Hand-over after the visit to the forest-fire and coast-watch agency

They need an uncrewed solar-electric aeroplane that watches one region from the stratosphere for months, because satellites pass too seldom and crewed flights cost too much. We would build three a year.

What they ask for:
- It carries a 15 kg instrument that bolts on with four M5 screws on a 100 mm square. The instrument's centre of mass lies 230 mm ahead of that face, and it draws up to 5 A at 48 V.
- It cruises near 20 km from March to September. At night it may sink, but not below 15 km, with the instrument working.
- It weighs 110 kg without the instrument.
- The electrical system is 48 V, with 4 kW of peak propulsion power.
- It launches from a cradle on a car roof, so it must fly level near the ground at 8 m/s or less. It lands on grass or tarmac.
- The runway is 45 m wide, and the wing must stay inside its edges. The trailer takes pieces up to 8.5 m long.
- Loads are 2 g with a factor of 1.5. Air is -70 °C aloft and up to 45 °C on the ground.
- A small crew puts it together in the field with hand tools, and changes batteries without taking the wing apart.
- The propellers can be stopped by hand on the ground and by radio in the air, whatever the flight software is doing.

Price: they can pay if one aircraft costs us about €250,000 to build. Tooling for the whole type should stay under €20,000.

We are a small light-aircraft builder. We have the usual machine shop, joinery, sheet, printing and bonding rooms, and regular suppliers for castings, mouldings, composites, textiles, forgings, rubber and electronics, so the choice of method is open.

**Design reasoning**

**What 20 km and a car roof ask for**

1. **Design mass.** The brief gives 110 + 15 = 125 kg. I size the structure for 140 kg, because light structures grow. At 2 g with the factor of 1.5, everything sees three times its 1 g load.

2. **Wing of five panels, 36.7 m over the tip lights.** The area is 3 × 7.3 × 1.2 + 2 × 7.5 × 1.075 = 42 m². At 8 m/s and 140 kg the lift coefficient is 1,373 / (39.2 × 42.4) = 0.83, or 0.91 in air at 45 °C, which needs no flaps. Three panels at the trailer's limit give 25.5 m and about twice the induced drag. Four give 34 m, but put a joint in the middle, where bending is greatest and the payload hangs.

3. **Two booms with a tail each.** One central tail would need ailerons, with hinges and servos in the outer wing. Two tails 5.18 m behind the spar pitch together, and roll the aircraft by twisting the wing in opposite senses. They also move weight outboard, which relieves the spar.

**A wing without moulds**

4. **One round spar.** The three middle panels use carbon tube of 125 × 122.5, which nearly fills the 140 mm section. I estimate 2.1 kN m at the root at 1 g, so the wall sees 6.3 kN m / 14,900 mm³ = 420 MPa. A 100 mm tube with the same wall would see 670. Foam discs keep the thin tube round. The outer panels use 90 × 88.4.

5. **Ribs and film, not a moulded shell.** Moulds for panels over 7 m long would take the tooling allowance. Instead, laser-cut foam ribs stand 600 mm apart (620 in the outer panels) under polyester film. Carbon tape 12 × 0.2 caps all but the last foam rib at each tip, and plywood takes over where loads enter. The ribs' flat undersides stand on a building board, which sets their angle.

6. **Joints that don't hang on glue.** A carbon spigot bridges each joint, 90 mm across inboard and 50 outboard. Titanium pins of 8 mm cross it and the spars. A drag pin 520 mm behind the spar lines up the panels.

7. **Boom roots.** Each boom hangs between two 6 mm plywood ribs, with an estimated 480 N m on each at three times load. An 18 mm collar widens each rib's bond on the spar to 24 mm, for a mean shear of 0.8 MPa. A 10 mm titanium pin backs up the bond. Two carbon braces take the fin's side load forward to the spar.

**Energy through the night**

8. **Array and packs.** Thirty-six equal modules of 125 W cover the middle panels and give 4.5 kW. The tapered outer panels would need other sizes. Seventy-two cells hold 72 × 62 Ah × 3.6 V = 16.1 kWh in six packs along the wing, which also relieves bending. Each foam box has a heater and goes up through a hatch into two cradles.

9. **Bus.** Two 6 mm² wires and a six-core lead run from pack to pack through the ribs. Plugs latch at the panel joints, and mate blind in the roots of booms and stalks. Pitot and static hoses run from the probe to a sensor in the centre panel.

10. **Stopping the drives.** Two contactors in series feed each motor, so that if one welds, the other still cuts the current. Their coil current passes through an arming plug on the pod and a switch that either command radio can open. The servos stay powered.

**Moving parts in the cold**

11. **Propellers.** At 20 km it flies at about 25 m/s, and I estimate 20 N of thrust per side, or 0.5 kW of useful power. That speed needs a lift coefficient of 1,373 / (27.5 × 42.4) = 1.18; at 0.83 it is 30 m/s and 0.6 kW. Which one the section allows, and the night's energy at it, must be worked out. A bought 2 kW outrunner gives 6 N m at 2,000 rpm, or 1.26 kW, without a gearbox to stiffen in the cold. It runs in two 6901 bearings on a 40 mm carbon stalk. The propellers' axes stand about 0.33 m above the ground and a blade is 0.7 m long, so the controller parks the blades level to land.

12. **Tail pitch, ±15°.** I estimate 20 N m at 2 g. A 12 N m servo coupled directly would stall. An arm of 55 and a horn of 155 give 12 × 155/55 = 34 N m at mid-travel, and more towards the ends. Continuously it gives 11, against a steady load still to be worked out. Two flanged F6904 bearings in a milled bracket carry the tail.

13. **Rudder, ±25°.** The whole fin turns. At 8 m/s, just short of its stall, it makes about 50 N, some 50 mm behind its axis, or 2.5 N m. A 6 N m servo through 45 and 65 mm levers gives 8.7 at the servo's stall and 2.9 continuously. A stalled fin is pushed further aft and may ask for more, which is to be tested. Two F6804 bearings carry the fin's stub.

14. **Plastic against carbon.** Nylon shrinks about 0.0001 per kelvin, or 1.1 mm across the spar over 90 K. The pod's and motors' saddles therefore have 0.6 mm of play all round and hang on pins. The servo saddle has slots at one end.

**Payload and landing**

15. **Pod on a 50 × 46 stalk.** The payload sits 1.75 m ahead of the spar and balances the booms. It bends the stalk by 300 N × 1.475 m = 440 N m at the saddle's mouth, which is 190 MPa with the factor. The pod's own mass has yet to be added, and the stress at the stalk's 20 mm cable hole, further forward, to be worked out. Without the payload, equal ballast flies.

16. **No wheels.** Three nylon stubs, a skid under the pod and an acetal button under each boom root take the ground, and each tail rests on its pitch servo's cover.

**Making, at three a year**
- Bought: carbon tubes, strips and tape, cells, modules, motors, servos, bearings.
- Laser: foam and plywood ribs, film; shells are bent hot.
- Routed: plywood collars and rings, foam boxes, spruce propellers.
- Printed in PA12: saddles, hangers, stubs, nacelles. Injection tools would not pay back.
- Turned or milled aluminium: tail pivots and motor mounts.
- Vacuum-formed ASA: pod shells and boom fairings.

**Assembly and service**
1. Push the discs into the spars; thread on ribs and saddles from the middle outward, and bond or pin them on the board.
2. Fit sockets, harness and nose shells; cover, then lay the modules.
3. Build each yoke and its pivot before bonding the tailplane's spar through it.
4. In the field, join and pin panels from the centre outward, then fit booms, stalks and pod.
5. Load the packs last, switched off. Two straps and a taped hatch close each bay, and a fingertip hole reaches the switch.

**Check against the brief**
- Payload of 15 kg and its mount: provided; strength to be tested. Its 5 A at 48 V: missed as the packs run down, since the socket carries the bare bus: at 36 V the instrument's 240 W would take 6.7 A, beyond the 5 A supply. Either the agency accepts 36 to 50 V at 5 A, or the pod needs a 48 V converter with a larger fuse ahead of it.
- 110 kg: missed. I estimate 125 kg. I see no cheap way to shed 15 kg, so we must ask the agency whether it accepts 125 kg and what the nights add.
- Cruise near 20 km by day, for months: to be tested.
- Nights above 15 km from March to September: missed. Midsummer takes an estimated 15.9 of 16.1 kWh, which leaves no reserve; the equinox is beyond it. It needs more packs, each with 6 kg of cells, and modules in other sizes on the outer panels to fill them in early March's still shorter days, with energy held back for a controlled landing. Their numbers, whether the outer panels have room for enough modules, and the spar and the 8 m/s at the new mass must be worked out.
- 48 V: met as a voltage class; twelve cells in series give 36 to 50 V. 4 kW peak: to be tested, with two 2 kW motors.
- 8 m/s near the ground: to be tested, at a lift coefficient of 0.83 to 0.91.
- Car-roof launch and landing: to be tested. The wing sags onto the boom buttons.
- Runway: 36.7 m of 45 m fits, with about 4 m each side for drift; keeping within that is to be tested. Trailer: met, 7.5 m of 8.5 m.
- 2 g with 1.5: to be tested. The inner joints have little reserve in torsion at full roll: their pins and seats must be recalculated before release, and enlarged if need be.
- -70 °C: to be tested. 45 °C: missed, since the tail boards' converters run too hot at full load. They need a metal path for their heat out of the tail covers, to be sized by test; it will cost heater power aloft. The model that follows doesn't have this path yet, nor the packs and modules that the nights need; both changes hold up its release. Dew would wet bare boards, so every board gets a silicone coat, with its sockets masked.
- Field assembly: to be tested. Battery change: the wing stays whole, but to be tested, since the outer packs' hatches are only about 0.2 m above the ground.
- Independent stops: provided, by plug and by either radio; to be tested. A single contactor that welded would defeat both, so each motor has two in series on the same coil circuit. At arming, the pack's board reads the link between them: if it is live before the precharge, the first is welded, and if it turns live during it, the second. Either forbids the launch. A radio stop also leaves the controller no power to park the blades, so a way to park them before touchdown must be found.
- Cost: not costed; a priced parts list must be set against €250,000, and a tooling list against €20,000. Bought tubes, film covering and printed fittings serve both aims.
- Other trade-offs: the motor stalks resonate near an estimated 320 rpm, below the working range, and must be run through. A thrown spinner or propeller could hit someone, so their screws don't rely on thread locker alone: each has a wedge-locking washer under its head. It bears on metal, since wood or plastic would creep and slacken it.

design.py (build123d, millimetres) builds the pieces and their assembly, and ends with product, the parts list, where each made piece names the folder of its shop programs. Its other words: bodies: what moves as one, the first standing still; joins: how the copies of a body hold; joints: a tree, each at 0 in the pose drawn; loops: pins that close a linkage; cables: drawn only; order: each copy with the way it comes from, and how far; show: about six seconds of the product at work; yearly: how many are made in a year; spec: the ratings, loads, sizes and flows of such a product; drives: what moves each axis; tools: tool points with their payload; balances: it walks, flies, swims or balances; tolerances: datums, sizes and fits that matter, by piece. Part 1 of 5:

FILE: design.py
"""Solar stratospheric aircraft: one long wing, two booms with a tail each, two tractor propellers and a payload pod.

x runs aft from the leading edge, y along the right wing, z up. Wing pieces have their origin on the spar's axis, tail pieces
on the pitch axis, and whatever rides on a stalk has z forward along the stalk and x up.
"""
import math
from dataclasses import dataclass

from build123d import *


SIDES = (-1, 1)  # left, right
BOND = 0.1  # glue line, and play on each side of a spigot
LEAD_IN, MOUTH = 0.5, 0.3  # chamfers on spigots; on pins and bearing seats
CLEAR = {3: 3.4, 4: 4.5, 5: 5.5, 6: 6.6}  # clearance holes
M4_WASHER = (4.3, 9, 0.8)
PILOT = 2.3  # for a 2.9 tapping screw
CRUSH, CRUSH_WALL = {5: 8, 6: 9}, 1.4  # sleeves round the M5 and M6 bolts that cross a carbon tube

# Wing
SPAR_X = 360  # the spar's axis, from the leading edge
CHORD, TIP_CHORD, DEPTH = 1200, 950, 140
PANEL = 7300  # from joint to joint
OUTER = 7440  # outer panel without its cap
DROOP, RISE = 2, 9
JOINT = 40  # from a panel's end to the middle of the joint
HALF = PANEL / 2 - JOINT
RIB_PITCH, OUTER_PITCH = 600, 620
STALK_Y, STUB_Y, PROBE_Y = -2800, 2530, -1900  # stalk inboard and stub outboard of the boom, probe from the centre line
CAP = 20  # tip caps
TAPE_W, TAPE = 30, 0.1
FILM = 0.05
SHELL, TAIL_SHELL, BAND = 2, 1.5, 2  # foam nose shells and joint bands
RIB, PLY, STRONG_PLY, TAIL_RIB, TAIL_PLY = 6, 4, 6, 6, 3
RIB_CAP = (12, 0.2)  # carbon tape round each foam wing rib behind the nose shell
SEAM_RIB = 7  # the outer rib on which two lengths of film meet
SPAR, OUTER_SPAR = (125, 122.5), (90, 88.4)  # carbon tubes for 2 g with a factor of 1.5, outside and bore
DISC, VENT = 6, 12  # discs against buckling, and the hole that vents each closed bay
SHELL_UNDER, SHELL_OVER, EDGE_STRIP = 102, 341, 1188  # from the leading edge: where the shell ends and the strip begins
WINDOW_UNDER, WINDOW_OVER = 90, 65  # from the leading edge: the opening for a nose block
RIB_HOLES = ((205, 70), (505, 64), (610, 60), (708, 52), (798, 44), (876, 34), (944, 26))  # in foam: from the leading edge, diameter
PLY_HOLES = ((205, 70), (500, 90), (610, 84), (712, 72), (803, 60), (882, 46), (948, 34))  # in plywood
STRONG_HOLES = ((205, 70), (540, 40), (625, 44), (712, 44), (803, 42), (882, 34), (948, 26))  # smaller beside a boom
COLLAR, COLLAR_SIDE = 18, ((-84, 26), (-36, 67.5), (60, 67.5), (124, 26))  # plywood on each strong rib: thickness, and the upper half of its outline
TORQUE_PIN = (10, 6, 160)  # titanium tube across a spar, through each collar and each stalk's saddle: outside, bore, length
WAY_X, WAY_Z, WAY = -262, 15, 32  # cable way through the ribs
STRONG_Y, CENTRE_Y = 27, 75  # strong ribs beside a boom, and plain ones beside the pod's saddle
GROMMET_WALL, GROMMET_RIM, STALK_HOLE, BOOM_HOLE, SPAR_HOLE = 1.5, 2.5, 20, 18, 12  # where leads leave a carbon tube

# Panel joints
SPIGOT, BREAK_SPIGOT = (90, 86, 365), (50, 44, 255)  # carbon tubes: outside, bore, length from the middle of the joint
SPAR_OUT, FERRULE, SOCKET_WALL, SOCKET_RING = 30, 1.4, 0.9, 25  # a spar's end beyond its rib; walls; the plywood rings that carry a socket
SPAR_PIN, SPAR_PIN_TAP, PIN_WASHER = 8, 14, (5.3, 15, 1)
DRAG_X, DRAG_Z, DRAG_PIN, DRAG_PIN_LEAD = 520, -30, (8, 54), 1
PIN_SEAT, DRAG_WEB = (20, 32, 3), (76, 50, 7)  # radii of cone and flange, flange; depth, holes and their number
SEAT_PILOTS, SEAT_PLAY, SEAT_SLOT = (6, 40), 0.3, 3  # diameter and pitch; on the pin; the outer seat of each pair is a slot along the chord
PLUG_D, SOCKET_OUT, PLUG_OUT = 26, 16, 30

# Blind-mate connectors in the roots of booms and stalks
ROOT_BODY, ROOT_NOSE, ROOT_FLANGE, ROOT_KEY = (24, 22), (16, 10), (28, 2), 2  # diameter and length
ROOT_DISC, ROOT_SEAT, ROOT_WALL, ROOT_ENTRY = 6, 4.2, 4, 18  # the plug's disc; from the tube's end to the socket's wall; that wall; to the socket's leads
ROOT_RIB, ROOT_TAB = (3, 1.5), 4  # a rib on each connector's body and a tab on the disc clock them to the tube's cross bolt

# Stalks: tube outside, bore, where it ends ahead of the spar, degrees nose down
MOTOR_STALK, POD_STALK, PROBE = (40, 37, 1250, 3), (50, 46, 1514, 6), (16, 14, 1030, 6)
STALK_ROOT, STALK_SCREW, SADDLE_WINDOW = 105, 165, (84, 24)  # along the stalk; the window also has a diameter
SADDLES = {MOTOR_STALK: (225, 4, 3), POD_STALK: (275, 6, 6), PROBE: (215, 3, 2)}  # where the socket ends, its wall, each web
WEB_X, WEB_TOP, WEB_BOTTOM = -100, 48, -62  # the webs keep their depth as far as the socket
SADDLE_WALL, SADDLE_GRIP = 4, 20  # the ring's wall, and how much wider than its stalk a saddle grips the spar
SADDLE_PLAY = 0.6  # round the spar in a pinned saddle: what PA12 shrinks from 20 to -70 C
SADDLE_PINS, PIN_BOSS, PIN_AFT, PIN_PLAY = 24, (78, 85, 24), 5, 1.5  # pitch; the bosses ahead of the spar, behind it, their height; the pins' middle; ahead of their tips
SADDLE_SOLE = (80, 10, 6)  # it stands on the building board beside the ribs, and so sets the stalk's angle
BLOCK_RIM = 12  # nose block, each side of its stalk
STUB, STUB_X = (120, 36, 140), -20  # length, width, depth
STUB_BASE, STUB_SCREWS, STUB_WALL, STUB_SOLE = (128, 72, 6), (100, 54), 2.5, 6
SPAR_Z = STUB_SOLE + (PANEL / 2 + STUB_Y + STUB[1] / 2 - STUB_SOLE) * math.sin(math.radians(DROOP)) + (DEPTH / 2 + STUB[2] - STUB_SOLE) * math.cos(math.radians(DROOP))  # it rests on the outer stubs
PITOT, PITOT_CONE, PITOT_BORE, PITOT_TAP = (8, 60, 20), (4, 24), 4.2, 8  # diameter, length, spigot; from, to; bore and M5 port
STATIC_PORTS, HOSES = (900, 1), ((2.8, 6), (-3.7, 4))  # four holes round the probe; the pitot and static hoses, off its axis and their diameter

# Boom
BOOM, SLEEVE = (90, 88), (92, 90.2, 650)
BOOM_Z, BOOM_FRONT, TAIL_X = -122, -120, 5180  # from the spar
FRONT_HANGER, REAR_HANGER, HANGER_WALL = (BOOM_FRONT, -20), (620, 680), 4
BOOM_BOLT, BOOM_LEAD = -60, BOOM_FRONT - ROOT_ENTRY  # from the spar: the bolt, and where the tail's lead leaves the wing
BOOM_LINER = (87.8, 83.8, 60)  # thickens the boom's wall round its bolt
BOOM_KEY, KEY_NOSE, KEY_PLAY = (50, 28, 4), 3, 0.2  # on the boom, in the rear hanger: length, width, height; its lead-in; on each side
KEY_X, KEY_ROOF = sum(REAR_HANGER) / 2, 3  # from the spar; how much thicker the hanger's floor is over the keyway
BRACE, BRACE_ANGLE, BRACE_DROP = (14, 12), 42, 4  # carbon tubes from the rear hanger to the spar: degrees off the chord, and below it
BRACE_SOCKET, BRACE_ENDS, BRACE_FLANGE, BRACE_PILOT, BRACE_RING = (20, 40), 25, (60, 28, 3), 8, (40, 3)
RIVETS, RIVET = (-650, -580, -510), (4, 8.4, 1.7, 5.8)  # in each side of the sleeve, from the pitch axis; shank, head, crown, blind end
BOSS_Z, BUTTON_TOP, BUTTON = -190, 22, (34, 88, 66)  # the bolt's wear button: diameter, height, where its cone begins
BUTTON_BORE, BUTTON_SEAT, BOOM_WASHER = 19, 10.5, (6.4, 18, 1.6)
BUTTON_SOCKET, BUTTON_PLAY, BUTTON_WEB = (46, 50), 0.3, 5  # under the front hanger: diameter, and how deep it holds the button; on each side; its webs
FAIRING = ((-240, 66, 198), (840, 56, 104))  # x, half width, depth: it tapers to the boom
FAIRING_NOSE, FAIRING_CHIN, FAIRING_EDGE = 132, 32, 8  # the depth of its flat front; degrees of the slope from there to its belly; radius of their edges
FAIRING_WALL, FAIRING_DRAFT = 1, 3

# Tail, from the pitch axis
PLANE_Z, PLANE_HALF, PLANE_ROOT, PLANE_TIP = 115, 1480, 760, 600
FIN_X, FIN_Z, FIN_HIGH, FIN_ROOT, FIN_TIP = -60, 280, 1340, 1020, 900
FIN_BEHIND, FIN_RAKE = 710, 120  # the trailing edge: behind the rudder axis at the root, and how much further at the tip
FOOT, FOOT_KNEE, FOOT_POINT = 106, 450, (630, 154)  # the fin's white foot: its depth as far as the knee; its point over the tailplane's trailing edge, behind the rudder axis and deep
FIN_TAPE = 0.2  # over the fin's ribs
PLANE_SPAR, FIN_SPAR = (25, 23.6), (26, 24)  # carbon tubes
PLANE_PITCH, FIN_PITCH = 296, 335
TAIL_SHELL_END, TAIL_STRIP = 245, 975  # in thousandths of the chord
EDGE_TAPE, CENTRE_TAPE = 955, (285, 995)  # likewise: along the fin's trailing edge, and over the seam under the tailplane
TAIL_HOLES = ((400, 56), (500, 52), (595, 42), (680, 32))  # likewise
PITCH_RANGE, RUDDER_RANGE, OVERRUN = 15, 25, 2  # the hard stops lie OVERRUN beyond the controller's limits
PLUG_FACE, PLUG_FLANGE, PLUG_SKIRT, PLUG_WALL, PLUG_HOLE = -60, 7, 40, 1.5, 20
PLUG_BED, PLUG_RIVETS, PLUG_RIVET_AT = 0.2, range(30, 360, 60), 23  # a glass ply in flexible sealant; degrees round the boom; from the plug's face
BRACKET_W, BRACKET_FOOT, BRACKET_HIGH, BRACKET_EYE, BRACKET_TAPER = 44, 6, 76, 46, 9
BRACKET_SCREWS, BRACKET_DOWEL = (28, 60), 3
PITCH_BEARING, RUDDER_BEARING = (20, 37, 9, 40, 2), (20, 32, 7, 35, 1.5)  # F6904 and F6804: bore, outside, width, flange and its thickness
PRESS, SLIP, END_PLAY = 0.02, 0.01, 0.15  # off dowel holes; off journals; along each pivot
PIVOT_SHOULDER, PIVOT_FIT, PIVOT_HEAD, PIVOT_BORE, PIVOT_TAP = 24, 0.03, (30, 2.5), 14, 14  # the pitch pivot's pin and bush
SEAT_PRESS = 0.01  # light, since the flanges locate the rings and the aluminium closes on them in the cold
PITCH_SEAT, RUDDER_SEAT = PITCH_BEARING[1] - SEAT_PRESS, RUDDER_BEARING[1] - SEAT_PRESS
YOKE_W, CHEEK = 50, 4
HOUSING, HOUSING_SCREWS = (42, 56), (30, 32)  # length and height, and the pitch of its screws
HOUSING_DOWELS, DOWEL_DEEP = ((-15, -23.5), (15, 23.5)), 8  # they line up the two cheeks' pivot bores
PITCH_HORN, RUDDER_HORN, PUSHROD = 155, 65, 190  # between ball centres
PITCH_ARM, RUDDER_ARM = 55, 45
HORN_TIP = (16, 8)  # the pitch horn's: half its width, and its end beyond the ball
PITCH_STOP, STOP_TAP = (32, 8), 15  # radius and shoulder of the two stop screws
FINGER, EAR = 6, (30, 50)  # the rudder's stop: the radius of the horn's finger, and the cheeks' ears behind the rudder axis
STUB_SHOULDER, STUB_FLANGE, STUB_SPIGOT, STUB_BORE = (23.5, 5.5), (42, 5), 90, 14  # the fin's stub
HORN, HORN_CIRCLE = 4, 34
JACKET_W, JACKET_WALL, JACKET_SEAM = 84, 1.2, (24, 1)
JACKET_SIDE = ((-412, -19), (-412, -44), (-262, -172), (-72, -166), (-72, -19))
JACKET_SCREWS, JACKET_BOSS = ((-320, -55), (-120, -55)), 8
JACKET_SLOT, LINER, LINER_TOP = (12, 27, -161), 4, -29  # for the pushrod and the rudder's lead: from, to, bottom; foam in its sides
COSY, COSY_POCKET, COSY_CORNER, COSY_SLOT = (62, 40, 26), (44, 24, 18), 4, 6  # foam round the rudder servo
TAIL_LEAD = -350  # where the lead leaves the boom
SERVO_SEAT, SERVO_NOTCH, TRAY_TOP = 7, (5, 4.4), 10  # a mount's thickness under the ears; its notch for the lead; the rudder servo's tray
CRADLE_SCREWS, CRADLE_ANGLE, CRADLE_PAD = ((-175, 0), (-290, 3)), 28, (13, 4.5)  # the servo saddle's: x and slot; degrees each way from below; pad and its height
RIVET_NUT = (6, 9, 0.8, 10, 7.6)  # M4: shank, flange, its thickness, length, bulge
ROD_END_H, ROD_END_B, ROD_END_IN = 27, 6, 8  # M3 rod end: centre to stud's end, ball's width, thread engaged

# Propeller drive, along the stalk
MOTOR_Z, MOTOR_H, MOTOR_D, MOTOR_CIRCLE = 1263, 52, 102, 30  # four M4 on the circle, front and back
MOTOR_BEARING, MOTOR_PILOT = (12, 24, 6), 10  # 6901
MOUNT, MOUNT_SLEEVE, MOUNT_PIN, MOUNT_HOLE = (118, 7), (46, 67), 45, 16
MOUNT_WINDOW = (41, 22, 20)  # radius, width, degrees each way
MOUNT_PILOT, MOUNT_FLANGE, FLANGE_SCREWS, PILOT_FIT = 1.5, (48, 56, 4), (36, 44), 0.05  # between the mount and its sleeve
PLATE, PLATE_X, PLATE_SIZE, PLATE_SCREWS = 2, 26, (120, 62, 20), (39, 50)  # the controller's heat plate
CONTROLLER, CONTROLLER_Z, CONTROLLER_SCREWS = (76, 36, 16), -75, (60, 46)
STALK_LEAD = 1080  # where the leads leave a motor stalk
NACELLE_FRONT, NACELLE_WALL = 1308, 1.2
PROP_R, HUB, SPINNER_PLATE, CRUSH_PLATE, POST = 700, (54, 56), (96, 4), (50, 4), (10, 24)
POST_NECK, LOCK_WASHER = (7, 6), (4.4, 9, 1.8)  # the post's end, which fills the spinner's floor; a wedge-locking pair for M4
HUB_SLEEVE = (5, 8, HUB[1])  # titanium tubes take the screws' preload off the wood, and drive it
BLADE_AT = (-70, 110)
BLADE = {0: (HUB[0], HUB[1] + 8, 0.8, 0), 50: (53, 54, 0.72, 3), 100: (57, 32, 0.6, 18), 150: (66, 18, 0.55, 35), 200: (77, 13, 0.55, 40), 250: (85, 11, 0.55, 38),
         400: (100, 9, 0.55, 29), 550: (84, 7, 0.55, 22), PROP_R: (34, 4, 0.55, 17.5)}  # radius: chord, thickness, fullness, angle for a pitch of 1400

# Pod, from its nose
POD_NOSE, POD_WALL, POD_SEAM = 2010, 1.1, 0.4
BULKHEAD_AT, AFT_BULKHEAD_AT, RIM, BULKHEAD_PLAY = 505, 915, 30, 0.35  # the aft one still slides at -70 C
POD_SCREWS = (55, 125, 235, 305)  # degrees from the top
BULKHEAD_RIBS, PAYLOAD_AHEAD = range(45, 360, 45), 230  # degrees from the top, four through the payload's bosses; the payload's centre of mass
PAYLOAD_SCREWS, PAYLOAD_PLUG = 100, (92, 240)  # four M5 inserts on a square; radius and angle of the socket
ANTENNA, ARMING = (40, 24), (14, 10)  # diameter, height above the bulkhead
ARMING_AT = 73  # degrees from the top, on the right side
KEEL, KEEL_INSIDE, KEEL_ENDS, KEEL_TIP = 9, 80, (50, 890), 10  # thickness, radius of its inner edge, stations, depth at its ends
KEEL_FORK = (9.8, 4)  # its gap, which takes the thickest sheet of 9, and its cheeks
SKID, SKID_ENDS = (3, 8), (45, 400)  # thickness, degrees each way; stations
TRAY, TRAY_AT, TRAY_X, POD_LEAD = (300, 150), 730, 33, 850
BUFFER = 15  # rubber mounts under the flight computer

# Batteries and boards
CELL, CELLS = (10, 330, 66), 12  # 62 Ah pouch with a silicon anode, 446 Wh/kg; 16 kWh in all
CELL_PAD, END_PLATE = 8, 3  # pads of 12, squeezed by a third; they take up a further 8% of swelling
STACK_BAND, STACK_BANDS = (25, 0.4), (-110, 0, 110)
TUB, POCKET, POCKET_CORNER, LID, HEATER = (164, 380, 80), (144, 356, 68), 10, 12, 0.3  # foil-faced, the box loses 25 W at 75 K
PACK_LEAD_HOLE, TUB_NOTCH = 8, (16, 9)
PACK_X, PACK_Z, PACK_Y = -150, -9, {"centre": 900, "inner": -2100, "outer": 900}
CUP_WALL, CUP_DEEP, BOARD_BOSS, CUP_POSTS = 2, 20, 6, (24, -17)  # the posts back a board's sockets
CRADLE_W, CRADLE_LEG, CRADLE_TOP, STRAP, SQUEEZE = 12, 12, (42, 60, 66), (10, 4.5), 0.4  # width, legs, the bar's top from front to rear; thickness and counterbore; the strap presses the box into it
OPENING, OPENING_CORNER, HATCH = (113, 310, 270), 25, (94, 324, 284)  # under each pack: from the leading edge, and half the length
SILL, SILL_ENDS = 2, (103, 326)  # the frame round each opening: thickness; from the leading edge
HOOD, HOOD_POCKET, HOOD_CORNER = (172, 104, 21), (162, 90, 13), 2.5  # foam over a pack's board
HOOD_WINDOWS = ((-64, 67, -43.5, -24), (-67, 24, 32, 43.5), (-21, 13, 14, 32), (60, 68, 6, 28))  # x from, to, y from, to: plugs and blade fuses stand through them
ISOLATOR, ISOLATOR_AT, ISOLATOR_SCREWS, ISOLATOR_EAR, SLIDER = (20, 10, 9), (45, -9), 28, 1, (5, 4, 2.4)  # under the board's cup
ISOLATOR_HOLE = 18  # in the hatch, for a fingertip
TRACKER, TRACKER_HOLES, TRACKER_SOCKETS, TRACKER_HEATER = (120, 80), (110, 70), (88, 14), (60, 24, (-20, 0))  # its sockets' pitch and height; its heater's size and place
FRAME_X, FRAME_PLATE, FRAME_BOSS = -168, (126, 86, 2), 10  # carries a tracker or two contactors on the rib beside a pack
BOARD = 1.6
PACK_BOARD, TAIL_BOARD, FLIGHT_BOARD = (160, 88), (90, 36), (90, 70)
PACK_HOLES, TAIL_HOLES_AT, FLIGHT_HOLES = (150, 78), (82, 28), (78, 58)
TAIL_BOARD_AT, FLIGHT_BOARD_AT = (-266, -70), 735
PACK_PORTS, POWER_Y, POLE = (-42, 0, 42), -38, 3.6  # three XT60
SIGNAL_PORTS, SIGNAL_Y = (-60, -44, -28), 37
CELL_PADS, CELL_PADS_Y, CELL_WIRE, BOARD_NOTCH = 55, 5, 4.4, (18, 21)  # the thin leads come to the board's front through the notch
BALANCE_AT, HEATER_AT, COIL_AT, SWITCH_AT = (-4, 17), (20, 39), (-15, 37), (62, -37)
CONTACTOR, CONTACTOR_STUDS, CONTACTOR_FOOT = (36, 32, 38), (20, 8), 2.5
TAIL_PORTS = {"bus": (-38, 0), "pitch": (38, 0), "rudder": (27, 0)}
FLIGHT_PORTS = {"bus": (-38, 10), "can": (-38, -11), "radio 1": (39, -12), "radio 2": (39, 12), "antenna": (18, 29), "arming": (18, -29), "transponder": (-16, -29), "payload": (-16, 29)}
MODULE, MODULE_FROM, MODULE_TO, MODULE_GAP, MODULE_TAB = 0.4, 148, 1130, 2, 12  # solar laminates on the middle wing's top; their edges lie on the ribs' caps
BUS_STRIPS, BUS_STRIP = (1070, 1100), 12  # plus and minus, from the leading edge; their width
JUNCTION, JUNCTION_Y = (1062, 1120, 36, 9), 242  # under one module's bus strips: from, to, width, depth; from the middle of its bay
SOLAR_LEADS = (JUNCTION_Y - 8, JUNCTION_Y + 8)
POWER_WIRE, SIGNAL_WIRE = 4.5, 4


# ---------------------------------------------------------------- sections and sheets

@dataclass(frozen=True)
class Profile:
    """A clockwise outline of straights with rounded corners (x, z, radius), drawn at one chord and scaled about its anchor.

    A station on it is the number of a straight plus the fraction along it.
    """
    corners: tuple
    chord: float = 1
    anchor: tuple = (0, 0)
    shift: float = 0

    def points(self, chord):
        k = (chord or self.chord) / self.chord
        return [Vector((x - self.anchor[0]) * k + self.shift, (z - self.anchor[1]) * k) for x, z, _ in self.corners]

    def station(self, x, upper):
        spans = list(enumerate(zip(self.corners, self.corners[1:])))
        return next(i + (x - a[0]) / (b[0] - a[0]) for i, (a, b) in spans if (a[0] <= x <= b[0] if upper else b[0] <= x <= a[0]) and a[0] != b[0])

    def over(self, x):
        return self.station(x, True)

    def under(self, x):
        return self.station(x, False)

    @property
    def nose(self):
        return next(i + 0.5 for i, (x, _, _) in enumerate(self.corners) if x == 0)

    @property
    def end(self):
        return len(self.corners) - 1

    def trace(self, start, end, inset=0, chord=None):
        """From station to station, inset from the surface: the first point, three for each arc, and the last."""
        p = self.points(chord)
        along = [(b - a).normalized() for a, b in zip(p, p[1:])]
        inward = [Vector(d.Y, -d.X) for d in along]
        first, last = min(int(start), self.end - 1), max(math.ceil(end) - 1, 0)
        out = [p[first] + (p[first + 1] - p[first]) * (start - first) + inward[first] * inset]
        for k in range(first + 1, last + 1):
            r, turn = self.corners[k][2], math.radians(along[k - 1].get_angle(along[k]))
            centre = p[k] - along[k - 1] * r * math.tan(turn / 2) + inward[k - 1] * r
            out += [centre - n * (r - inset) for n in (inward[k - 1], (inward[k - 1] + inward[k]).normalized(), inward[k])]
        return out + [p[last] + (p[last + 1] - p[last]) * (end - last) + inward[last] * inset]


def tail_profile(radii, anchor, shift=0):
    """Symmetric section, 9% thick."""
    half = [(x, z, r) for (x, z), r in zip(((0, 12), (45, 28), (170, 45), (470, 45), (1000, 1)), (*radii, 0))]
    return Profile((*((x, -z, r) for x, z, r in reversed(half)), *half), 1000, (anchor, 0), shift)


WING = Profile(((CHORD, 0, 0), (150, 0, 450), (30, 13, 80), (0, 26, 15), (0, 54, 20), (31, 82, 120), (101, 113, 300), (241, DEPTH, 780), (484, DEPTH, 1800),
                (796, 102, 2200), (CHORD, 1, 0)), CHORD, (SPAR_X, DEPTH / 2))
PLANE = tail_profile((8, 110, 500, 3200), 250)
FIN_APEX = FIN_RAKE / (FIN_ROOT - FIN_TIP)  # where the fin's edges would meet, in root chords behind its trailing edge
FIN = tail_profile((12, 160, 750, 4800), 1000 * (1 + FIN_APEX), FIN_BEHIND + FIN_APEX * FIN_ROOT)
POD = Profile(((0, 0, 0), (0, 48, 62), (130, 111, 400), (340, 125, 3400), (700, 125, 2400), (1350, 30, 0)))
NACELLE = Profile(((0, 61.5, 0), (40, 64, 500), (150, 64, 1000), (355, 44, 35), (378, 27, 0)))
SPINNER = Profile(((0, 0, 0), (0, 13, 14), (38, 38, 100), (85, 48, 120), (103, 48, 0)))


@dataclass(frozen=True)
class Surface:
    """A wing panel, a tailplane half or a fin: it runs along y and tapers from root to tip."""
    profile: Profile
    root: float
    tip: float
    span: float

    def chord(self, y):
        return self.root + (self.tip - self.root) * y / self.span


MIDDLE_PANEL, OUTER_PANEL = Surface(WING, CHORD, CHORD, PANEL), Surface(WING, CHORD, TIP_CHORD, OUTER)
PLANE_HALF_PANEL, FIN_PANEL, FOOT_PANEL = Surface(PLANE, PLANE_ROOT, PLANE_TIP, PLANE_HALF), Surface(FIN, FIN_ROOT, FIN_TIP, FIN_HIGH), Surface(FIN, FIN_ROOT, FIN_ROOT, FOOT)


@dataclass(frozen=True)
class Sheet:
    """Film or foam that lies on a surface, from y0 to y1 and from station to station."""
    surface: Surface
    y0: float
    y1: float
    start: float
    end: float
    inset: float
    thickness: float
    gaps: tuple = ()  # (y, width): openings for nose blocks
    holes: tuple = ()  # (x, y, diameter), seen from above
    cuts: tuple = ()  # polygons, seen from above
    windows: tuple = ()  # (x0, x1, y0, y1, corner radius), seen from above
    kink: float = 0  # a joint band: each end follows its panel

    def ends(self):
        return [(Plane(Rot(-math.copysign(1, y) * self.kink, 0, 0) * Plane.XZ.offset(-y).location), self.surface.chord(y)) for y in (self.y0, self.y1)]


def outline(*traces):
    """A face bounded by traces, each joined to the next by a straight."""
    with BuildSketch() as sketch:
        with BuildLine():
            for points, following in zip(traces, (*traces[1:], traces[0])):
                for k in range(0, len(points), 3):
                    Line(points[k], points[k + 1])
                    if k + 3 < len(points):
                        ThreePointArc(*points[k + 1:k + 4])
                if (points[-1] - following[0]).length > 1e-6:
                    Line(points[-1], following[0])
        make_face()
    return sketch.sketch


def strip(profile, start, end, inset, thickness, chord=None):
    """The section of a skin."""
    return outline(profile.trace(start, end, inset, chord), profile.trace(start, end, inset + thickness, chord)[::-1])


def rectangle(x0, x1, y0, y1):
    return (x0, y0), (x1, y0), (x1, y1), (x0, y1)


def formed(sheet, side=1):
    """A sheet as it is formed; side -1 gives the left one."""
    profile, ends = sheet.surface.profile, sheet.ends()
    sections = [plane * strip(profile, sheet.start, sheet.end, sheet.inset, sheet.thickness, chord) for plane, chord in ends]
    with BuildPart() as part:
        if sheet.kink or ends[0][1] != ends[1][1]:
            loft(sections, ruled=True)
        else:
            extrude(sections[0], amount=sheet.y1 - sheet.y0, dir=(0, 1, 0))
        for y, width in sheet.gaps:
            window = strip(profile, profile.under(WINDOW_UNDER), profile.over(WINDOW_OVER), -1, SHELL + 2)
            extrude(Plane.XZ.offset(-y) * window, amount=width / 2, both=True, mode=Mode.SUBTRACT)
        if sheet.holes or sheet.cuts or sheet.windows:
            with BuildSketch():
                for x, y, d in sheet.holes:
                    with Locations((x, y)):
                        Circle(d / 2)
                for corners in sheet.cuts:
                    Polygon(*corners, align=None)
                for x0, x1, y0, y1, corner in sheet.windows:
                    with Locations(((x0 + x1) / 2, (y0 + y1) / 2)):
                        RectangleRounded(x1 - x0, y1 - y0, corner)
            extrude(amount=DEPTH, both=True, mode=Mode.SUBTRACT)
        if side < 0:
            mirror(about=Plane.XZ, mode=Mode.REPLACE)
    return part.part


def turned(*corners):
    """A half section (radius, z), ready to be revolved about z."""
    with BuildSketch(Plane.XZ) as sketch:
        Polygon(*corners, align=None)
    return sketch.sketch


def forward(nose):
    """The plane of a round body's profile: it runs aft from z = nose, with the radius along x."""
    return Plane(origin=(0, 0, nose), x_dir=(0, 0, -1), z_dir=(0, -1, 0))


def polar(radius, degrees):
    return radius * math.cos(math.radians(degrees)), radius * math.sin(math.radians(degrees))


def grid(dx, dy):
    return [(i * dx / 2, j * dy / 2) for i in SIDES for j in SIDES]


def mouths(part, d):
    return [edge for edge in part.edges().filter_by(GeomType.CIRCLE) if abs(2 * edge.radius - d) < 1e-6]


UP, DOWN = (Align.CENTER, Align.CENTER, Align.MIN), (Align.CENTER, Align.CENTER, Align.MAX)


# ---------------------------------------------------------------- wing

def stalk_frame(stalk):
    """At the spar, with z forward along the stalk and x up."""
    return Rot(0, -90 - stalk[3], 0)


def screw_access(stalk, y):
    """The hole in the lower film for a stalk's cross screw."""
    tilt = math.radians(stalk[3])
    return (DEPTH / 2 * math.sin(tilt) - STALK_SCREW) / math.cos(tilt), y, 14


def stub_holes(y):
    return tuple((STUB_X + x, y + v, CLEAR[5]) for x, v in grid(*STUB_SCREWS))


def block_width(stalk):
    return stalk[0] + 2 * BLOCK_RIM


TONGUE = 2 * STRONG_Y - STRONG_PLY - 2 * BOND
CENTRE_GAPS, BOOM_GAPS = ((0, block_width(POD_STALK)), (PROBE_Y, block_width(PROBE))), ((STALK_Y, block_width(MOTOR_STALK)),)
HANGER_CUTS = tuple(rectangle(x0, x1 + 1, -TONGUE / 2 - 0.5, TONGUE / 2 + 0.5) for x0, x1 in ((BOOM_LEAD - 8, FRONT_HANGER[1]), (REAR_HANGER[0] - 4, REAR_HANGER[1])))
TRACKER_Y = {"centre": -PACK_Y["centre"], "boom": PACK_Y["outer"]}


def junction_window(panel, side=1):
    """The junction box lies towards the right wing's tip on both sides, so the window of the left film lies inboard of its pack."""
    (x0, x1, wide, _), y = JUNCTION, TRACKER_Y[panel] + side * JUNCTION_Y
    return ((x0 - SPAR_X - 6, x1 - SPAR_X + 4, y - wide / 2 - 4, y + wide / 2 + 4, 6),)


def pack_openings(*places):
    return tuple((OPENING[0] - SPAR_X, OPENING[1] - SPAR_X, y - OPENING[2], y + OPENING[2], OPENING_CORNER) for y in places)


def nose_lengths(gaps):
    """A panel's nose shell, in lengths that butt at each stalk."""
    ends = sorted((PLY - HALF, HALF - PLY, *(y for y, _ in gaps)))
    return [Sheet(MIDDLE_PANEL, *span, *NOSE_SHELL, tuple(gap for gap in gaps if gap[0] in span)) for span in zip(ends, ends[1:])]


NOSE_SHELL = (WING.under(SHELL_UNDER), WING.over(SHELL_OVER), FILM, SHELL)
LOWER_FILM, UPPER_FILM = (0, WING.nose, 0, FILM), (WING.nose, WING.end, 0, FILM)
CENTRE_NOSE, BOOM_NOSE = nose_lengths(CENTRE_GAPS), nose_lengths(BOOM_GAPS)
CENTRE_LOWER = Sheet(MIDDLE_PANEL, -HALF, HALF, *LOWER_FILM, CENTRE_GAPS, (screw_access(POD_STALK, 0), *stub_holes(0)), windows=pack_openings(-PACK_Y["centre"], PACK_Y["centre"]))
CENTRE_UPPER = Sheet(MIDDLE_PANEL, -HALF, HALF, *UPPER_FILM, CENTRE_GAPS, windows=junction_window("centre"))
BOOM_LOWER = Sheet(MIDDLE_PANEL, -HALF, HALF, *LOWER_FILM, BOOM_GAPS, (screw_access(MOTOR_STALK, STALK_Y), *stub_holes(STUB_Y)), HANGER_CUTS, pack_openings(PACK_Y["inner"], PACK_Y["outer"]))
BOOM_UPPER = {side: Sheet(MIDDLE_PANEL, -HALF, HALF, *UPPER_FILM, BOOM_GAPS, windows=junction_window("boom", side)) for side in SIDES}
OUTER_NOSE = Sheet(OUTER_PANEL, PLY, OUTER, *NOSE_SHELL)
OUTER_LOWER, OUTER_UPPER = Sheet(OUTER_PANEL, 0, OUTER, *LOWER_FILM), Sheet(OUTER_PANEL, 0, OUTER, *UPPER_FILM)
RIB_TAPE = Sheet(MIDDLE_PANEL, -TAPE_W / 2, TAPE_W / 2, 0, WING.nose, -TAPE, TAPE)
PACK_HATCH = Sheet(MIDDLE_PANEL, -HATCH[2], HATCH[2], WING.under(HATCH[1]), WING.under(HATCH[0]), -TAPE, TAPE, holes=((PACK_X + ISOLATOR_AT[0], -TUB[1] / 2 - ISOLATOR_AT[1], ISOLATOR_HOLE),))
HATCH_SILL = Sheet(MIDDLE_PANEL, (RIB - RIB_PITCH) / 2, (RIB_PITCH - RIB) / 2, WING.under(SILL_ENDS[1]), WING.under(SILL_ENDS[0]), FILM + RIB_CAP[1], SILL, windows=pack_openings(0))
INNER_KINK, BREAK_KINK = DROOP / 2, -(DROOP + RISE) / 2  # a spigot's angle to each of its spars
LOWER_BAND = {kink: Sheet(MIDDLE_PANEL, -JOINT, JOINT, 0, WING.nose, 0, BAND, kink=kink) for kink in (INNER_KINK, BREAK_KINK)}
UPPER_BAND = {kink: Sheet(MIDDLE_PANEL, -JOINT, JOINT, WING.nose, WING.over(EDGE_STRIP - BAND), 0, BAND, kink=kink) for kink in (INNER_KINK, BREAK_KINK)}
OUTER_RIBS = [k * OUTER_PITCH - RIB / 2 for k in range(1, OUTER // OUTER_PITCH + 1)]
SEAM_TAPE = Sheet(OUTER_PANEL, OUTER_RIBS[SEAM_RIB] - TAPE_W / 2, OUTER_RIBS[SEAM_RIB] + TAPE_W / 2, 0, WING.nose, -TAPE, TAPE)


def make_nose_shell(sheet, side=1):
    return formed(sheet, side)


def make_film(sheet, side=1):
    """Bonded to shell, caps and trailing edge, then shrunk taut with hot air."""
    return formed(sheet, side)


def make_tape(sheet, side=1):
    return formed(sheet, side)


def make_pack_hatch():
    """A patch of film with a sticky border; it is peeled off only to change a pack, since the isolator is worked through its hole."""
    return formed(PACK_HATCH)


def make_hatch_sill():
    """Carries the film's edge all round an opening; it lies on the caps from rib to rib."""
    return formed(HATCH_SILL)


def make_joint_band(sheet):
    return formed(sheet)


def rib_outline(profile, chord, tail, shell=None, tape=0):
    """Inside the film and its cap of tape as far back as the trailing edge strip, and notched for the nose shell (start, end, inset, thickness)."""
    start, end, inset = profile.under(tail - tape), profile.over(tail - tape), FILM + tape
    if not shell:
        return outline(profile.trace(start, end, inset, chord))
    return outline(profile.trace(start, shell[0], inset, chord), profile.trace(shell[0], shell[1], FILM + shell[3], chord), profile.trace(shell[1], end, inset, chord))


def wing_rib(chord, thickness, spar, shell=NOSE_SHELL, holes=RIB_HOLES, tape=0, pilots=()):
    """Its flat underside stands on the building board, which clocks it on the spar; a comb on the board spaces the ribs."""
    k = chord / CHORD
    with BuildPart() as rib:
        with BuildSketch():
            add(rib_outline(WING, chord, EDGE_STRIP, shell, tape))
            Circle(spar[0] / 2 + BOND, mode=Mode.SUBTRACT)
            with Locations((WAY_X * k, WAY_Z * k)):
                Circle((WAY if k == 1 else WAY / 2) / 2, mode=Mode.SUBTRACT)
            for x, d in holes:
                top = WING.trace(WING.over(x), WING.over(x), 0, chord)[0]
                with Locations((top.X, (top.Y - k * DEPTH / 2) / 2)):
                    Circle(round(d * k) / 2, mode=Mode.SUBTRACT)
            for x, z, d in pilots:
                with Locations((x, z)):
                    Circle(d / 2 + BOND, mode=Mode.SUBTRACT)
        extrude(amount=thickness / 2, both=True)
    return rib.part


BRACE_X = sum(REAR_HANGER) / 2
SEAT_HOLES = [(DRAG_X + side * SEAT_PILOTS[1] / 2, DRAG_Z, SEAT_PILOTS[0]) for side in SIDES]
CAPPED_RIBS = len(OUTER_RIBS) - 1  # the last lies against the tip cap


def make_wing_rib():
    return wing_rib(CHORD, RIB, SPAR, tape=RIB_CAP[1])


def make_strong_rib():
    return wing_rib(CHORD, STRONG_PLY, SPAR, holes=STRONG_HOLES, pilots=[(*polar(BRACE_X, -BRACE_DROP), BRACE_PILOT)])


COLLAR_Y, TORQUE_HOLE = STRONG_Y + (STRONG_PLY + COLLAR) / 2, TORQUE_PIN[0] + 2 * BOND


def collar_outline():
    with BuildSketch() as sketch:
        Polygon(*[(x, -z) for x, z in COLLAR_SIDE], *reversed(COLLAR_SIDE), align=None)
        fillet(sketch.vertices(), 15)
    return sketch.sketch


def make_rib_collar():
    with BuildPart() as collar:
        extrude(collar_outline(), amount=COLLAR)
        Hole(SPAR[0] / 2 + BOND)
        with Locations(radial(0, 0, COLLAR / 2)):
            Hole(TORQUE_HOLE / 2)
    return collar.part


def make_torque_pin():
    with BuildPart() as pin:
        Cylinder(TORQUE_PIN[0] / 2, TORQUE_PIN[2])
        Hole(TORQUE_PIN[1] / 2)
    return pin.part


def make_end_rib():
    return wing_rib(CHORD, PLY, SPAR, None, PLY_HOLES[:-2], pilots=SEAT_HOLES)


def make_root_rib():
    return wing_rib(OUTER_PANEL.chord(PLY), PLY, OUTER_SPAR, None, PLY_HOLES[:-2], pilots=SEAT_HOLES)


def outer_chord(k):
    return OUTER_PANEL.chord(OUTER_RIBS[k] + (RIB_CAP[0] if k < CAPPED_RIBS else RIB) / 2)


def make_outer_rib(k):
    return wing_rib(outer_chord(k), RIB, OUTER_SPAR, tape=RIB_CAP[1] if k < CAPPED_RIBS else 0)


def make_rib_cap(chord):
    """One length of tape, laminated along a rib's top, round its tail and along its underside; it carries the rib's bending past the spar."""
    (under, over, *_), (wide, thick) = NOSE_SHELL, RIB_CAP
    top, bottom = ([WING.trace(*span, FILM + t, chord) for t, span in zip((0, thick), spans)] for spans in
                   ([(over, WING.over(EDGE_STRIP - t)) for t in (0, thick)], [(WING.under(EDGE_STRIP - t), under) for t in (0, thick)]))
    with BuildPart() as tape:
        extrude(outline(top[0], bottom[0], bottom[1][::-1], top[1][::-1]), amount=wide / 2, both=True)
    return tape.part


def cap(profile, chord, spar=0):
    with BuildPart() as part:
        with BuildSketch():
            add(outline(profile.trace(0, profile.end, 0, chord)))
            if spar:
                Circle(spar / 2 + BOND, mode=Mode.SUBTRACT)
        extrude(amount=CAP / 2, both=True)
    return part.part


def make_wing_cap():
    return cap(WING, TIP_CHORD, OUTER_SPAR[0])


def make_spar_disc(spar):
    with BuildPart() as disc:
        with BuildSketch():
            Circle(spar[1] / 2 - BOND)
            Circle(VENT / 2, mode=Mode.SUBTRACT)
        extrude(amount=DISC)
    return disc.part


def make_trailing_edge(surface, y0, y1, tail, side=1):
    """Pultruded carbon wedge between the two films."""
    p = surface.profile
    sections = [Plane.XZ.offset(-y) * outline(p.trace(0, p.under(tail), FILM, surface.chord(y)), p.trace(p.over(tail), p.end, FILM, surface.chord(y))) for y in (y0, y1)]
    with BuildPart() as edge:
        loft(sections, ruled=True)
        if side < 0:
            mirror(about=Plane.XZ, mode=Mode.REPLACE)
    return edge.part


def make_carbon_tube(size, z0, z1, through=(), top=(), across=(), aside=0, around=(), notch=False):
    """Roll-wrapped tube along z. Holes (z, diameter) go along x, through both walls or the upper one, or across along y; around has (angle, z, diameter), through one wall.

    The notch in its root takes the tab of the root disc, and is cut in one jig with the cross hole."""
    with BuildPart() as tube:
        with BuildSketch(Plane.XY.offset(z0)):
            Circle(size[0] / 2)
            Circle(size[1] / 2, mode=Mode.SUBTRACT)
        extrude(amount=z1 - z0)
        for holes, angle, align in ((through, 0, Align.CENTER), (top, 0, UP), (across, 90, Align.CENTER)):
            for z, d in holes:
                with Locations(Pos(0, aside, 0) * radial(angle, 0, z)):
                    Cylinder(d / 2, size[0] + 2, align=align, mode=Mode.SUBTRACT)
        for angle, z, d in around:
            with Locations(radial(angle, size[0] / 2, z)):
                Hole(d / 2, size[0] / 4)
        if notch:
            with Locations((size[0] / 2, 0, z0)):
                Box(size[0] / 2, ROOT_TAB + 2 * BOND, ROOT_DISC, align=UP, mode=Mode.SUBTRACT)
    return tube.part


def make_grommet(outside, inside, hole):
    """Lines a hole along x in the wall of a tube along z."""
    with BuildPart() as grommet:
        for radius, bore in ((hole / 2 + GROMMET_RIM, outside), (hole / 2 - BOND / 2, inside - 1)):
            with Locations(Rot(0, 90, 0)):
                Cylinder(radius, outside, align=UP)
            Cylinder(bore / 2, 2 * hole, mode=Mode.SUBTRACT)
        Cylinder(outside / 2 + GROMMET_WALL, 2 * hole, mode=Mode.INTERSECT)
        with Locations(Rot(0, 90, 0)):
            Hole(hole / 2 - GROMMET_WALL, outside)
    return grommet.part


def make_crush_sleeve(tube, bolt):
    """Bonded across a tube, just short of its outside, so that the bolt can't squash it."""
    with BuildPart() as sleeve:
        Cylinder(CRUSH[bolt] / 2, tube[0] - 1)
        Hole(CRUSH[bolt] / 2 - CRUSH_WALL)
    return sleeve.part


SPAR_GAP, SPAR_PIN_AT, SPAR_PIN_HOLE = JOINT - SPAR_OUT, SPAR_OUT / 2, SPAR_PIN + 2 * BOND  # a spar's end from the middle of the joint; its pin from the rib


def saddle_pins(y):
    return [y + side * SADDLE_PINS / 2 for side in SIDES]


def make_spar(pins):
    """A middle panel's, along -z, drilled on its neutral axis for the joints' pins and the torque pins."""
    return make_carbon_tube(SPAR, -HALF - SPAR_OUT, HALF + SPAR_OUT, [*[(side * (HALF + SPAR_PIN_AT), SPAR_PIN_HOLE) for side in SIDES], *[(-y, TORQUE_HOLE) for y in pins]])

def over_tube(tube, wall):
    """The tube that slides over another."""
    return round(tube[0] + 2 * (BOND + wall), 1), round(tube[0] + 2 * BOND, 1)


def socket_length(spigot):
    return spigot[2] - SPAR_GAP


def spigot_offset(spigot, kink):
    """A spigot crosses the spar's axis half way along its socket."""
    return -(SPAR_GAP + socket_length(spigot) / 2) * math.sin(math.radians(kink))


def spigot_frame(spigot, kink):
    """Seen from an end rib's face, with y into the panel: the middle of the joint, with z along the spigot."""
    return Pos(0, -JOINT, 0) * Rot(kink, 0, 0) * Pos(0, 0, spigot_offset(spigot, kink)) * Rot(-90, 0, 0)


def pin_on_spigot(spigot, kink):
    return (spigot_frame(spigot, kink).inverse() * Pos(0, -SPAR_PIN_AT, 0)).position


def make_spigot(spigot, kink):
    pin = pin_on_spigot(spigot, kink)
    return make_carbon_tube(spigot, -spigot[2], spigot[2], [(side * pin.Z, SPAR_PIN_HOLE) for side in SIDES], aside=pin.Y)


def make_spigot_socket(spigot, kink):
    pin = pin_on_spigot(spigot, kink)
    return make_carbon_tube(over_tube(spigot, SOCKET_WALL), SPAR_GAP, spigot[2], [(pin.Z, SPAR_PIN_HOLE)], aside=pin.Y)


def ring_bore(spigot, kink):
    """In a socket ring's frame: the middle of its socket, with z along it."""
    return Pos(0, 0, socket_length(spigot) / 2) * Rot(kink, 0, 0)


def make_socket_ring(spar, spigot, kink):
    """Two of these carry a socket in a spar's end. The skew bore sets the joint's angle, and the pin's hole clocks it. Plywood shrinks little more than the carbon in the cold."""
    with BuildPart() as part:
        Cylinder(spar[1] / 2 - BOND, SOCKET_RING, align=UP)
        with Locations(ring_bore(spigot, kink)):
            Cylinder(over_tube(spigot, SOCKET_WALL)[0] / 2 + BOND, 2 * spigot[2], mode=Mode.SUBTRACT)
        with Locations(radial(0, 0, SPAR_OUT - SPAR_PIN_AT)):
            Hole(SPAR_PIN_HOLE / 2)
    return part.part


def make_ferrule(spar):
    """Hoop fibres round a spar's mouth, where the socket pries; z = 0 is the rib's face."""
    return make_carbon_tube(over_tube(spar, FERRULE), 0, SPAR_OUT, [(SPAR_PIN_AT, SPAR_PIN_HOLE)])


def spar_pin_size(spar):
    """A little longer than the ferrule is wide, so that its screws squeeze no tube."""
    return SPAR_PIN, over_tube(spar, FERRULE)[0] + 4 * BOND


def make_spar_pin(spar):
    """Crosses ferrule, spar, ring, socket and spigot, so that no panel hangs on glue alone."""
    return tapped_rod(*spar_pin_size(spar), 5, SPAR_PIN_TAP)


def pin_frame(kink):
    """Seen from an end rib's face at the drag pin: the middle of the joint, with z along the pin."""
    k = math.radians(kink)
    return Rot(kink - 90, 0, 0) * Pos(0, 0, -JOINT * math.cos(k) - DRAG_Z * math.sin(k))


def make_pin_seat(kink, slot=0):
    """Two pilots locate it on its rib. A slotted one lets the pin find it along the chord, and still holds it up and down."""
    frame, d, deep = pin_frame(kink), DRAG_PIN[0] + SEAT_PLAY, DRAG_PIN[1] / 2 + SEAT_PLAY
    with BuildPart() as seat:
        revolve(frame * turned((0, 0.5), (9, 0.5), (PIN_SEAT[0], JOINT + 8), (0, JOINT + 8)), Axis.Z.located(frame))
        split(bisect_by=Plane.XZ)
        with BuildSketch(Plane.XZ):
            Circle(PIN_SEAT[1])
        extrude(amount=PIN_SEAT[2])
        with BuildSketch(Plane.XZ):
            with GridLocations(SEAT_PILOTS[1], 0, 2, 1):
                Circle(SEAT_PILOTS[0] / 2)
        extrude(amount=LEAD_IN - PLY)
        for grow, depth, taper in ((0, deep, 0), (3, 2, 45)):
            with BuildSketch(Plane(frame)):
                SlotOverall(d + slot + grow, d + grow) if slot else Circle((d + grow) / 2)
            extrude(amount=depth, taper=taper, mode=Mode.SUBTRACT)
    return seat.part


DRAG_WEB_Y = (5 * RIB_PITCH + RIB / 2, HALF - PLY)


def make_drag_web():
    """Stands behind an inner joint's pin seat, and leads its moment to the next rib."""
    (deep, hole, count), length = DRAG_WEB, DRAG_WEB_Y[1] - DRAG_WEB_Y[0]
    with BuildPart() as web:
        with BuildSketch():
            Rectangle(deep, length)
            with GridLocations(0, length / (count + 1), 1, count):
                Circle(hole / 2, mode=Mode.SUBTRACT)
        extrude(amount=TAIL_PLY / 2, both=True)
    return web.part


def make_drag_pin():
    with BuildPart() as pin:
        Cylinder(DRAG_PIN[0] / 2, DRAG_PIN[1])
        chamfer(mouths(pin, DRAG_PIN[0]), DRAG_PIN_LEAD)
    return pin.part


FOOT_FACE = FILM - DEPTH / 2


def stub_foot():
    """A plate and two cheeks under the spar, for a stub's four inserts."""
    front, rear = (STUB_X + side * (STUB_SCREWS[0] / 2 + 8) for side in SIDES)
    with BuildPart() as foot:
        with BuildSketch(Plane.XY.offset(FOOT_FACE)):
            with Locations((STUB_X, 0)):
                RectangleRounded(*STUB_BASE[:2], 8)
        extrude(amount=3)
        with BuildSketch(*[Plane.XZ.offset(side * STUB_SCREWS[1] / 2) for side in SIDES]):
            Polygon((front, FOOT_FACE), (rear, FOOT_FACE), (rear, FOOT_FACE + 22), polar(SPAR[0] / 2 + 1, 200), (front, FOOT_FACE + 14), align=None)
        extrude(amount=6, both=True)
    return foot.part


def stub_insert_holes():
    with BuildPart() as holes:
        with Locations(*[(x, y, FOOT_FACE) for x, y, _ in stub_holes(0)]):
            Cylinder(3, 11, align=UP)
    return holes.part


def stalk_screw_seat(stalk):
    return stalk[0] / 2 + 6.5


ROOT_BACK = ROOT_SEAT + ROOT_WALL


def root_keyway(play=BOND):
    """For the rib on a root connector's body; without play, that rib."""
    with BuildSketch() as keyway:
        Rectangle(ROOT_BODY[0] / 2 + ROOT_RIB[1] + play, ROOT_RIB[0] + 2 * play, align=(Align.MIN, Align.CENTER))
    return keyway.sketch


def make_saddle(stalk, screwed=True, foot=False):
    """A ring on the spar, two webs and a socket for the stalk. Its end wall holds a connector, or seals the probe's two hoses; leads come in by the windows in the webs.

    A screwed stalk's saddle is not bonded: it hangs on two pins across the spar, and has room to shrink. The pins are bonded in its rear boss only.
    """
    r, frame, inside = stalk[0] / 2, stalk_frame(stalk), SPAR[0] / 2 + (SADDLE_PLAY if screwed else BOND)
    ring = SPAR[0] / 2 + SADDLE_WALL + SADDLE_PLAY * screwed
    end, wall, web = SADDLES[stalk]
    nose = [(frame * Pos(i * r / 2, 0, end - 10)).position for i in SIDES]
    with BuildPart() as saddle:
        with BuildSketch(Plane.XZ):
            Circle(ring)
        extrude(amount=r + SADDLE_GRIP, both=True)
        with BuildSketch(*[Plane.XZ.offset(y) for y in (r - 1, 1 - r - web)]):
            Polygon((0, 2 - ring), (0, ring - 2), (WEB_X, WEB_TOP), *[(p.X, p.Z) for p in reversed(nose)], (WEB_X, WEB_BOTTOM), align=None)
        extrude(amount=web)
        with Locations(frame * Pos(0, 0, STALK_ROOT - ROOT_BACK)):
            Cylinder(r + wall, end - STALK_ROOT + ROOT_BACK, align=UP)
            for x, d in ((0, ROOT_BODY[0]),) if screwed else HOSES:
                with Locations((x, 0)):
                    Cylinder(d / 2 + BOND, ROOT_BACK, align=UP, mode=Mode.SUBTRACT)
        with Locations(frame * Pos(0, 0, SADDLE_WINDOW[0]) * Rot(90, 0, 0)):
            Cylinder(SADDLE_WINDOW[1] / 2, 4 * r, mode=Mode.SUBTRACT)
        if screwed:
            seat, (ahead, behind, high) = stalk_screw_seat(stalk), PIN_BOSS
            extrude(Plane(frame).offset(STALK_ROOT - ROOT_BACK) * root_keyway(), amount=ROOT_BACK, mode=Mode.SUBTRACT)
            with Locations(((behind - ahead) / 2, 0, 0)):
                Box(ahead + behind, 2 * (r + web - 1), high)
            with Locations(*[Location((behind, y, 0), (0, 90, 0)) for y in saddle_pins(0)]):
                Cylinder(TORQUE_HOLE / 2, TORQUE_PIN[2] + PIN_PLAY, align=DOWN, mode=Mode.SUBTRACT)
            with Locations(frame * Pos(-seat, 0, STALK_SCREW) * Rot(0, 90, 0)):
                Cylinder(7, 2 * seat + 8, align=UP)
                Cylinder(CLEAR[5] / 2, 2 * seat, align=UP, mode=Mode.SUBTRACT)
            with Locations(frame * Pos(seat, 0, STALK_SCREW) * Rot(0, 90, 0)):
                Cylinder(3, 9, align=UP, mode=Mode.SUBTRACT)
        if foot:
            add(stub_foot())
            add(stub_insert_holes(), mode=Mode.SUBTRACT)
        else:
            with Locations((0, 0, FOOT_FACE)):
                Box(*SADDLE_SOLE, align=UP)
        floor = STALK_ROOT - ROOT_SEAT
        bore = turned((0, floor), (r - 2, floor), (r - 2, STALK_ROOT), (r + BOND, STALK_ROOT), (r + BOND, end - 1), (r + BOND + 2, end + 1), (0, end + 1))
        revolve(frame * bore, Axis.Z.located(frame), mode=Mode.SUBTRACT)
        with Locations(Rot(90, 0, 0)):
            Cylinder(inside, SPAR[0], mode=Mode.SUBTRACT)
    return saddle.part


def make_root_disc(tube):
    """Holds the plug in the root of a boom or stalk: a keyway for the plug's rib, and a tab for the tube's notch."""
    with BuildPart() as disc:
        with BuildSketch():
            Circle(tube[1] / 2 - BOND)
            Rectangle(tube[0] / 2 - 2 * BOND, ROOT_TAB, align=(Align.MIN, Align.CENTER))
            Circle(ROOT_BODY[0] / 2 + BOND, mode=Mode.SUBTRACT)
            add(root_keyway(), mode=Mode.SUBTRACT)
        extrude(amount=ROOT_DISC)
    return disc.part


def make_stub_saddle():
    with BuildPart() as saddle:
        with BuildSketch(Plane.XZ):
            Circle(SPAR[0] / 2 + SADDLE_WALL)
        extrude(amount=STUB_BASE[1] / 2 - 2, both=True)
        add(stub_foot())
        add(stub_insert_holes(), mode=Mode.SUBTRACT)
        with Locations(Rot(90, 0, 0)):
            Cylinder(SPAR[0] / 2 + BOND, SPAR[0], mode=Mode.SUBTRACT)
    return saddle.part


def make_stub():
    """Takes the launch cradle and the landing. Its rounded nylon sole slides, and a wide base takes the drift."""
    with BuildPart() as stub:
        with BuildSketch():
            RectangleRounded(*STUB_BASE[:2], 8)
        extrude(amount=-STUB_BASE[2])
        with BuildSketch():
            SlotOverall(*STUB[:2])
        extrude(amount=-STUB[2])
        fillet(stub.edges().group_by(Axis.Z)[0], STUB_SOLE)
        fillet(stub.faces().filter_by(Plane.XY).sort_by(Axis.Z)[1].inner_wires()[0].edges(), 3)
        with BuildSketch():
            SlotOverall(STUB[0] - 2 * STUB_WALL, STUB[1] - 2 * STUB_WALL)
        extrude(amount=STUB_SOLE - STUB[2], mode=Mode.SUBTRACT)
        with Locations(*grid(*STUB_SCREWS)):
            Hole(CLEAR[5] / 2, STUB_BASE[2])
    return stub.part


def make_nose_block(stalk, collar=False):
    """Closes the nose round a stalk; the saddle carries the stalk's load. Where a stalk leaves the underside at a flat angle, the sleeve runs on outside as a collar"""
    r, frame, start, end = stalk[0] / 2, stalk_frame(stalk), WING.under(WINDOW_UNDER), WING.over(WINDOW_OVER)
    with BuildPart() as block:
        with Locations(frame * Pos(0, 0, SPAR_X - 70)):
            Cylinder(r + 2, 80, align=UP)
        if not collar:
            extrude(Plane.XZ * outline(WING.trace(start, end, 1)), amount=SPAR[0], both=True, mode=Mode.INTERSECT)
        extrude(Plane.XZ * strip(WING, start, end, 0, SHELL), amount=block_width(stalk) / 2, both=True)
        with Locations(frame):
            Cylinder(r + BOND, 2 * SPAR_X, align=UP, mode=Mode.SUBTRACT)
    return block.part


def make_pitot_head():
    """Its port takes a hose barb. The probe tube behind it is the static chamber."""
    d, length, spigot = PITOT
    r, shank = PROBE[0] / 2, PROBE[1] / 2 - BOND / 2
    with BuildPart() as head:
        revolve(turned((0, -spigot), (shank - LEAD_IN, -spigot), (shank, LEAD_IN - spigot), (shank, 0), (r, 0), (r, PITOT_CONE[0]), (d / 2, PITOT_CONE[1]), (d / 2, length - 2), (d / 2 - 1, length), (0, length)), Axis.Z)
        Hole(PITOT_BORE / 2)
        with Locations((0, 0, -spigot)):
            Hole(5 / 2, PITOT_TAP)
    return head.part


def make_spar_plug():
    """Closes the spar at the wing tip and holds the position light."""
    r = OUTER_SPAR[1] / 2 - BOND
    with BuildPart() as plug:
        revolve(turned((10.1, -4), (13, -4), (13, 0), (r - 1.5, 0), (r - 1.5, -12), (r - LEAD_IN, -12), (r, LEAD_IN - 12), (r, 0), (OUTER_SPAR[0] / 2, 0), (OUTER_SPAR[0] / 2, 2), (10.1, 2)), Axis.Z)
    return plug.part
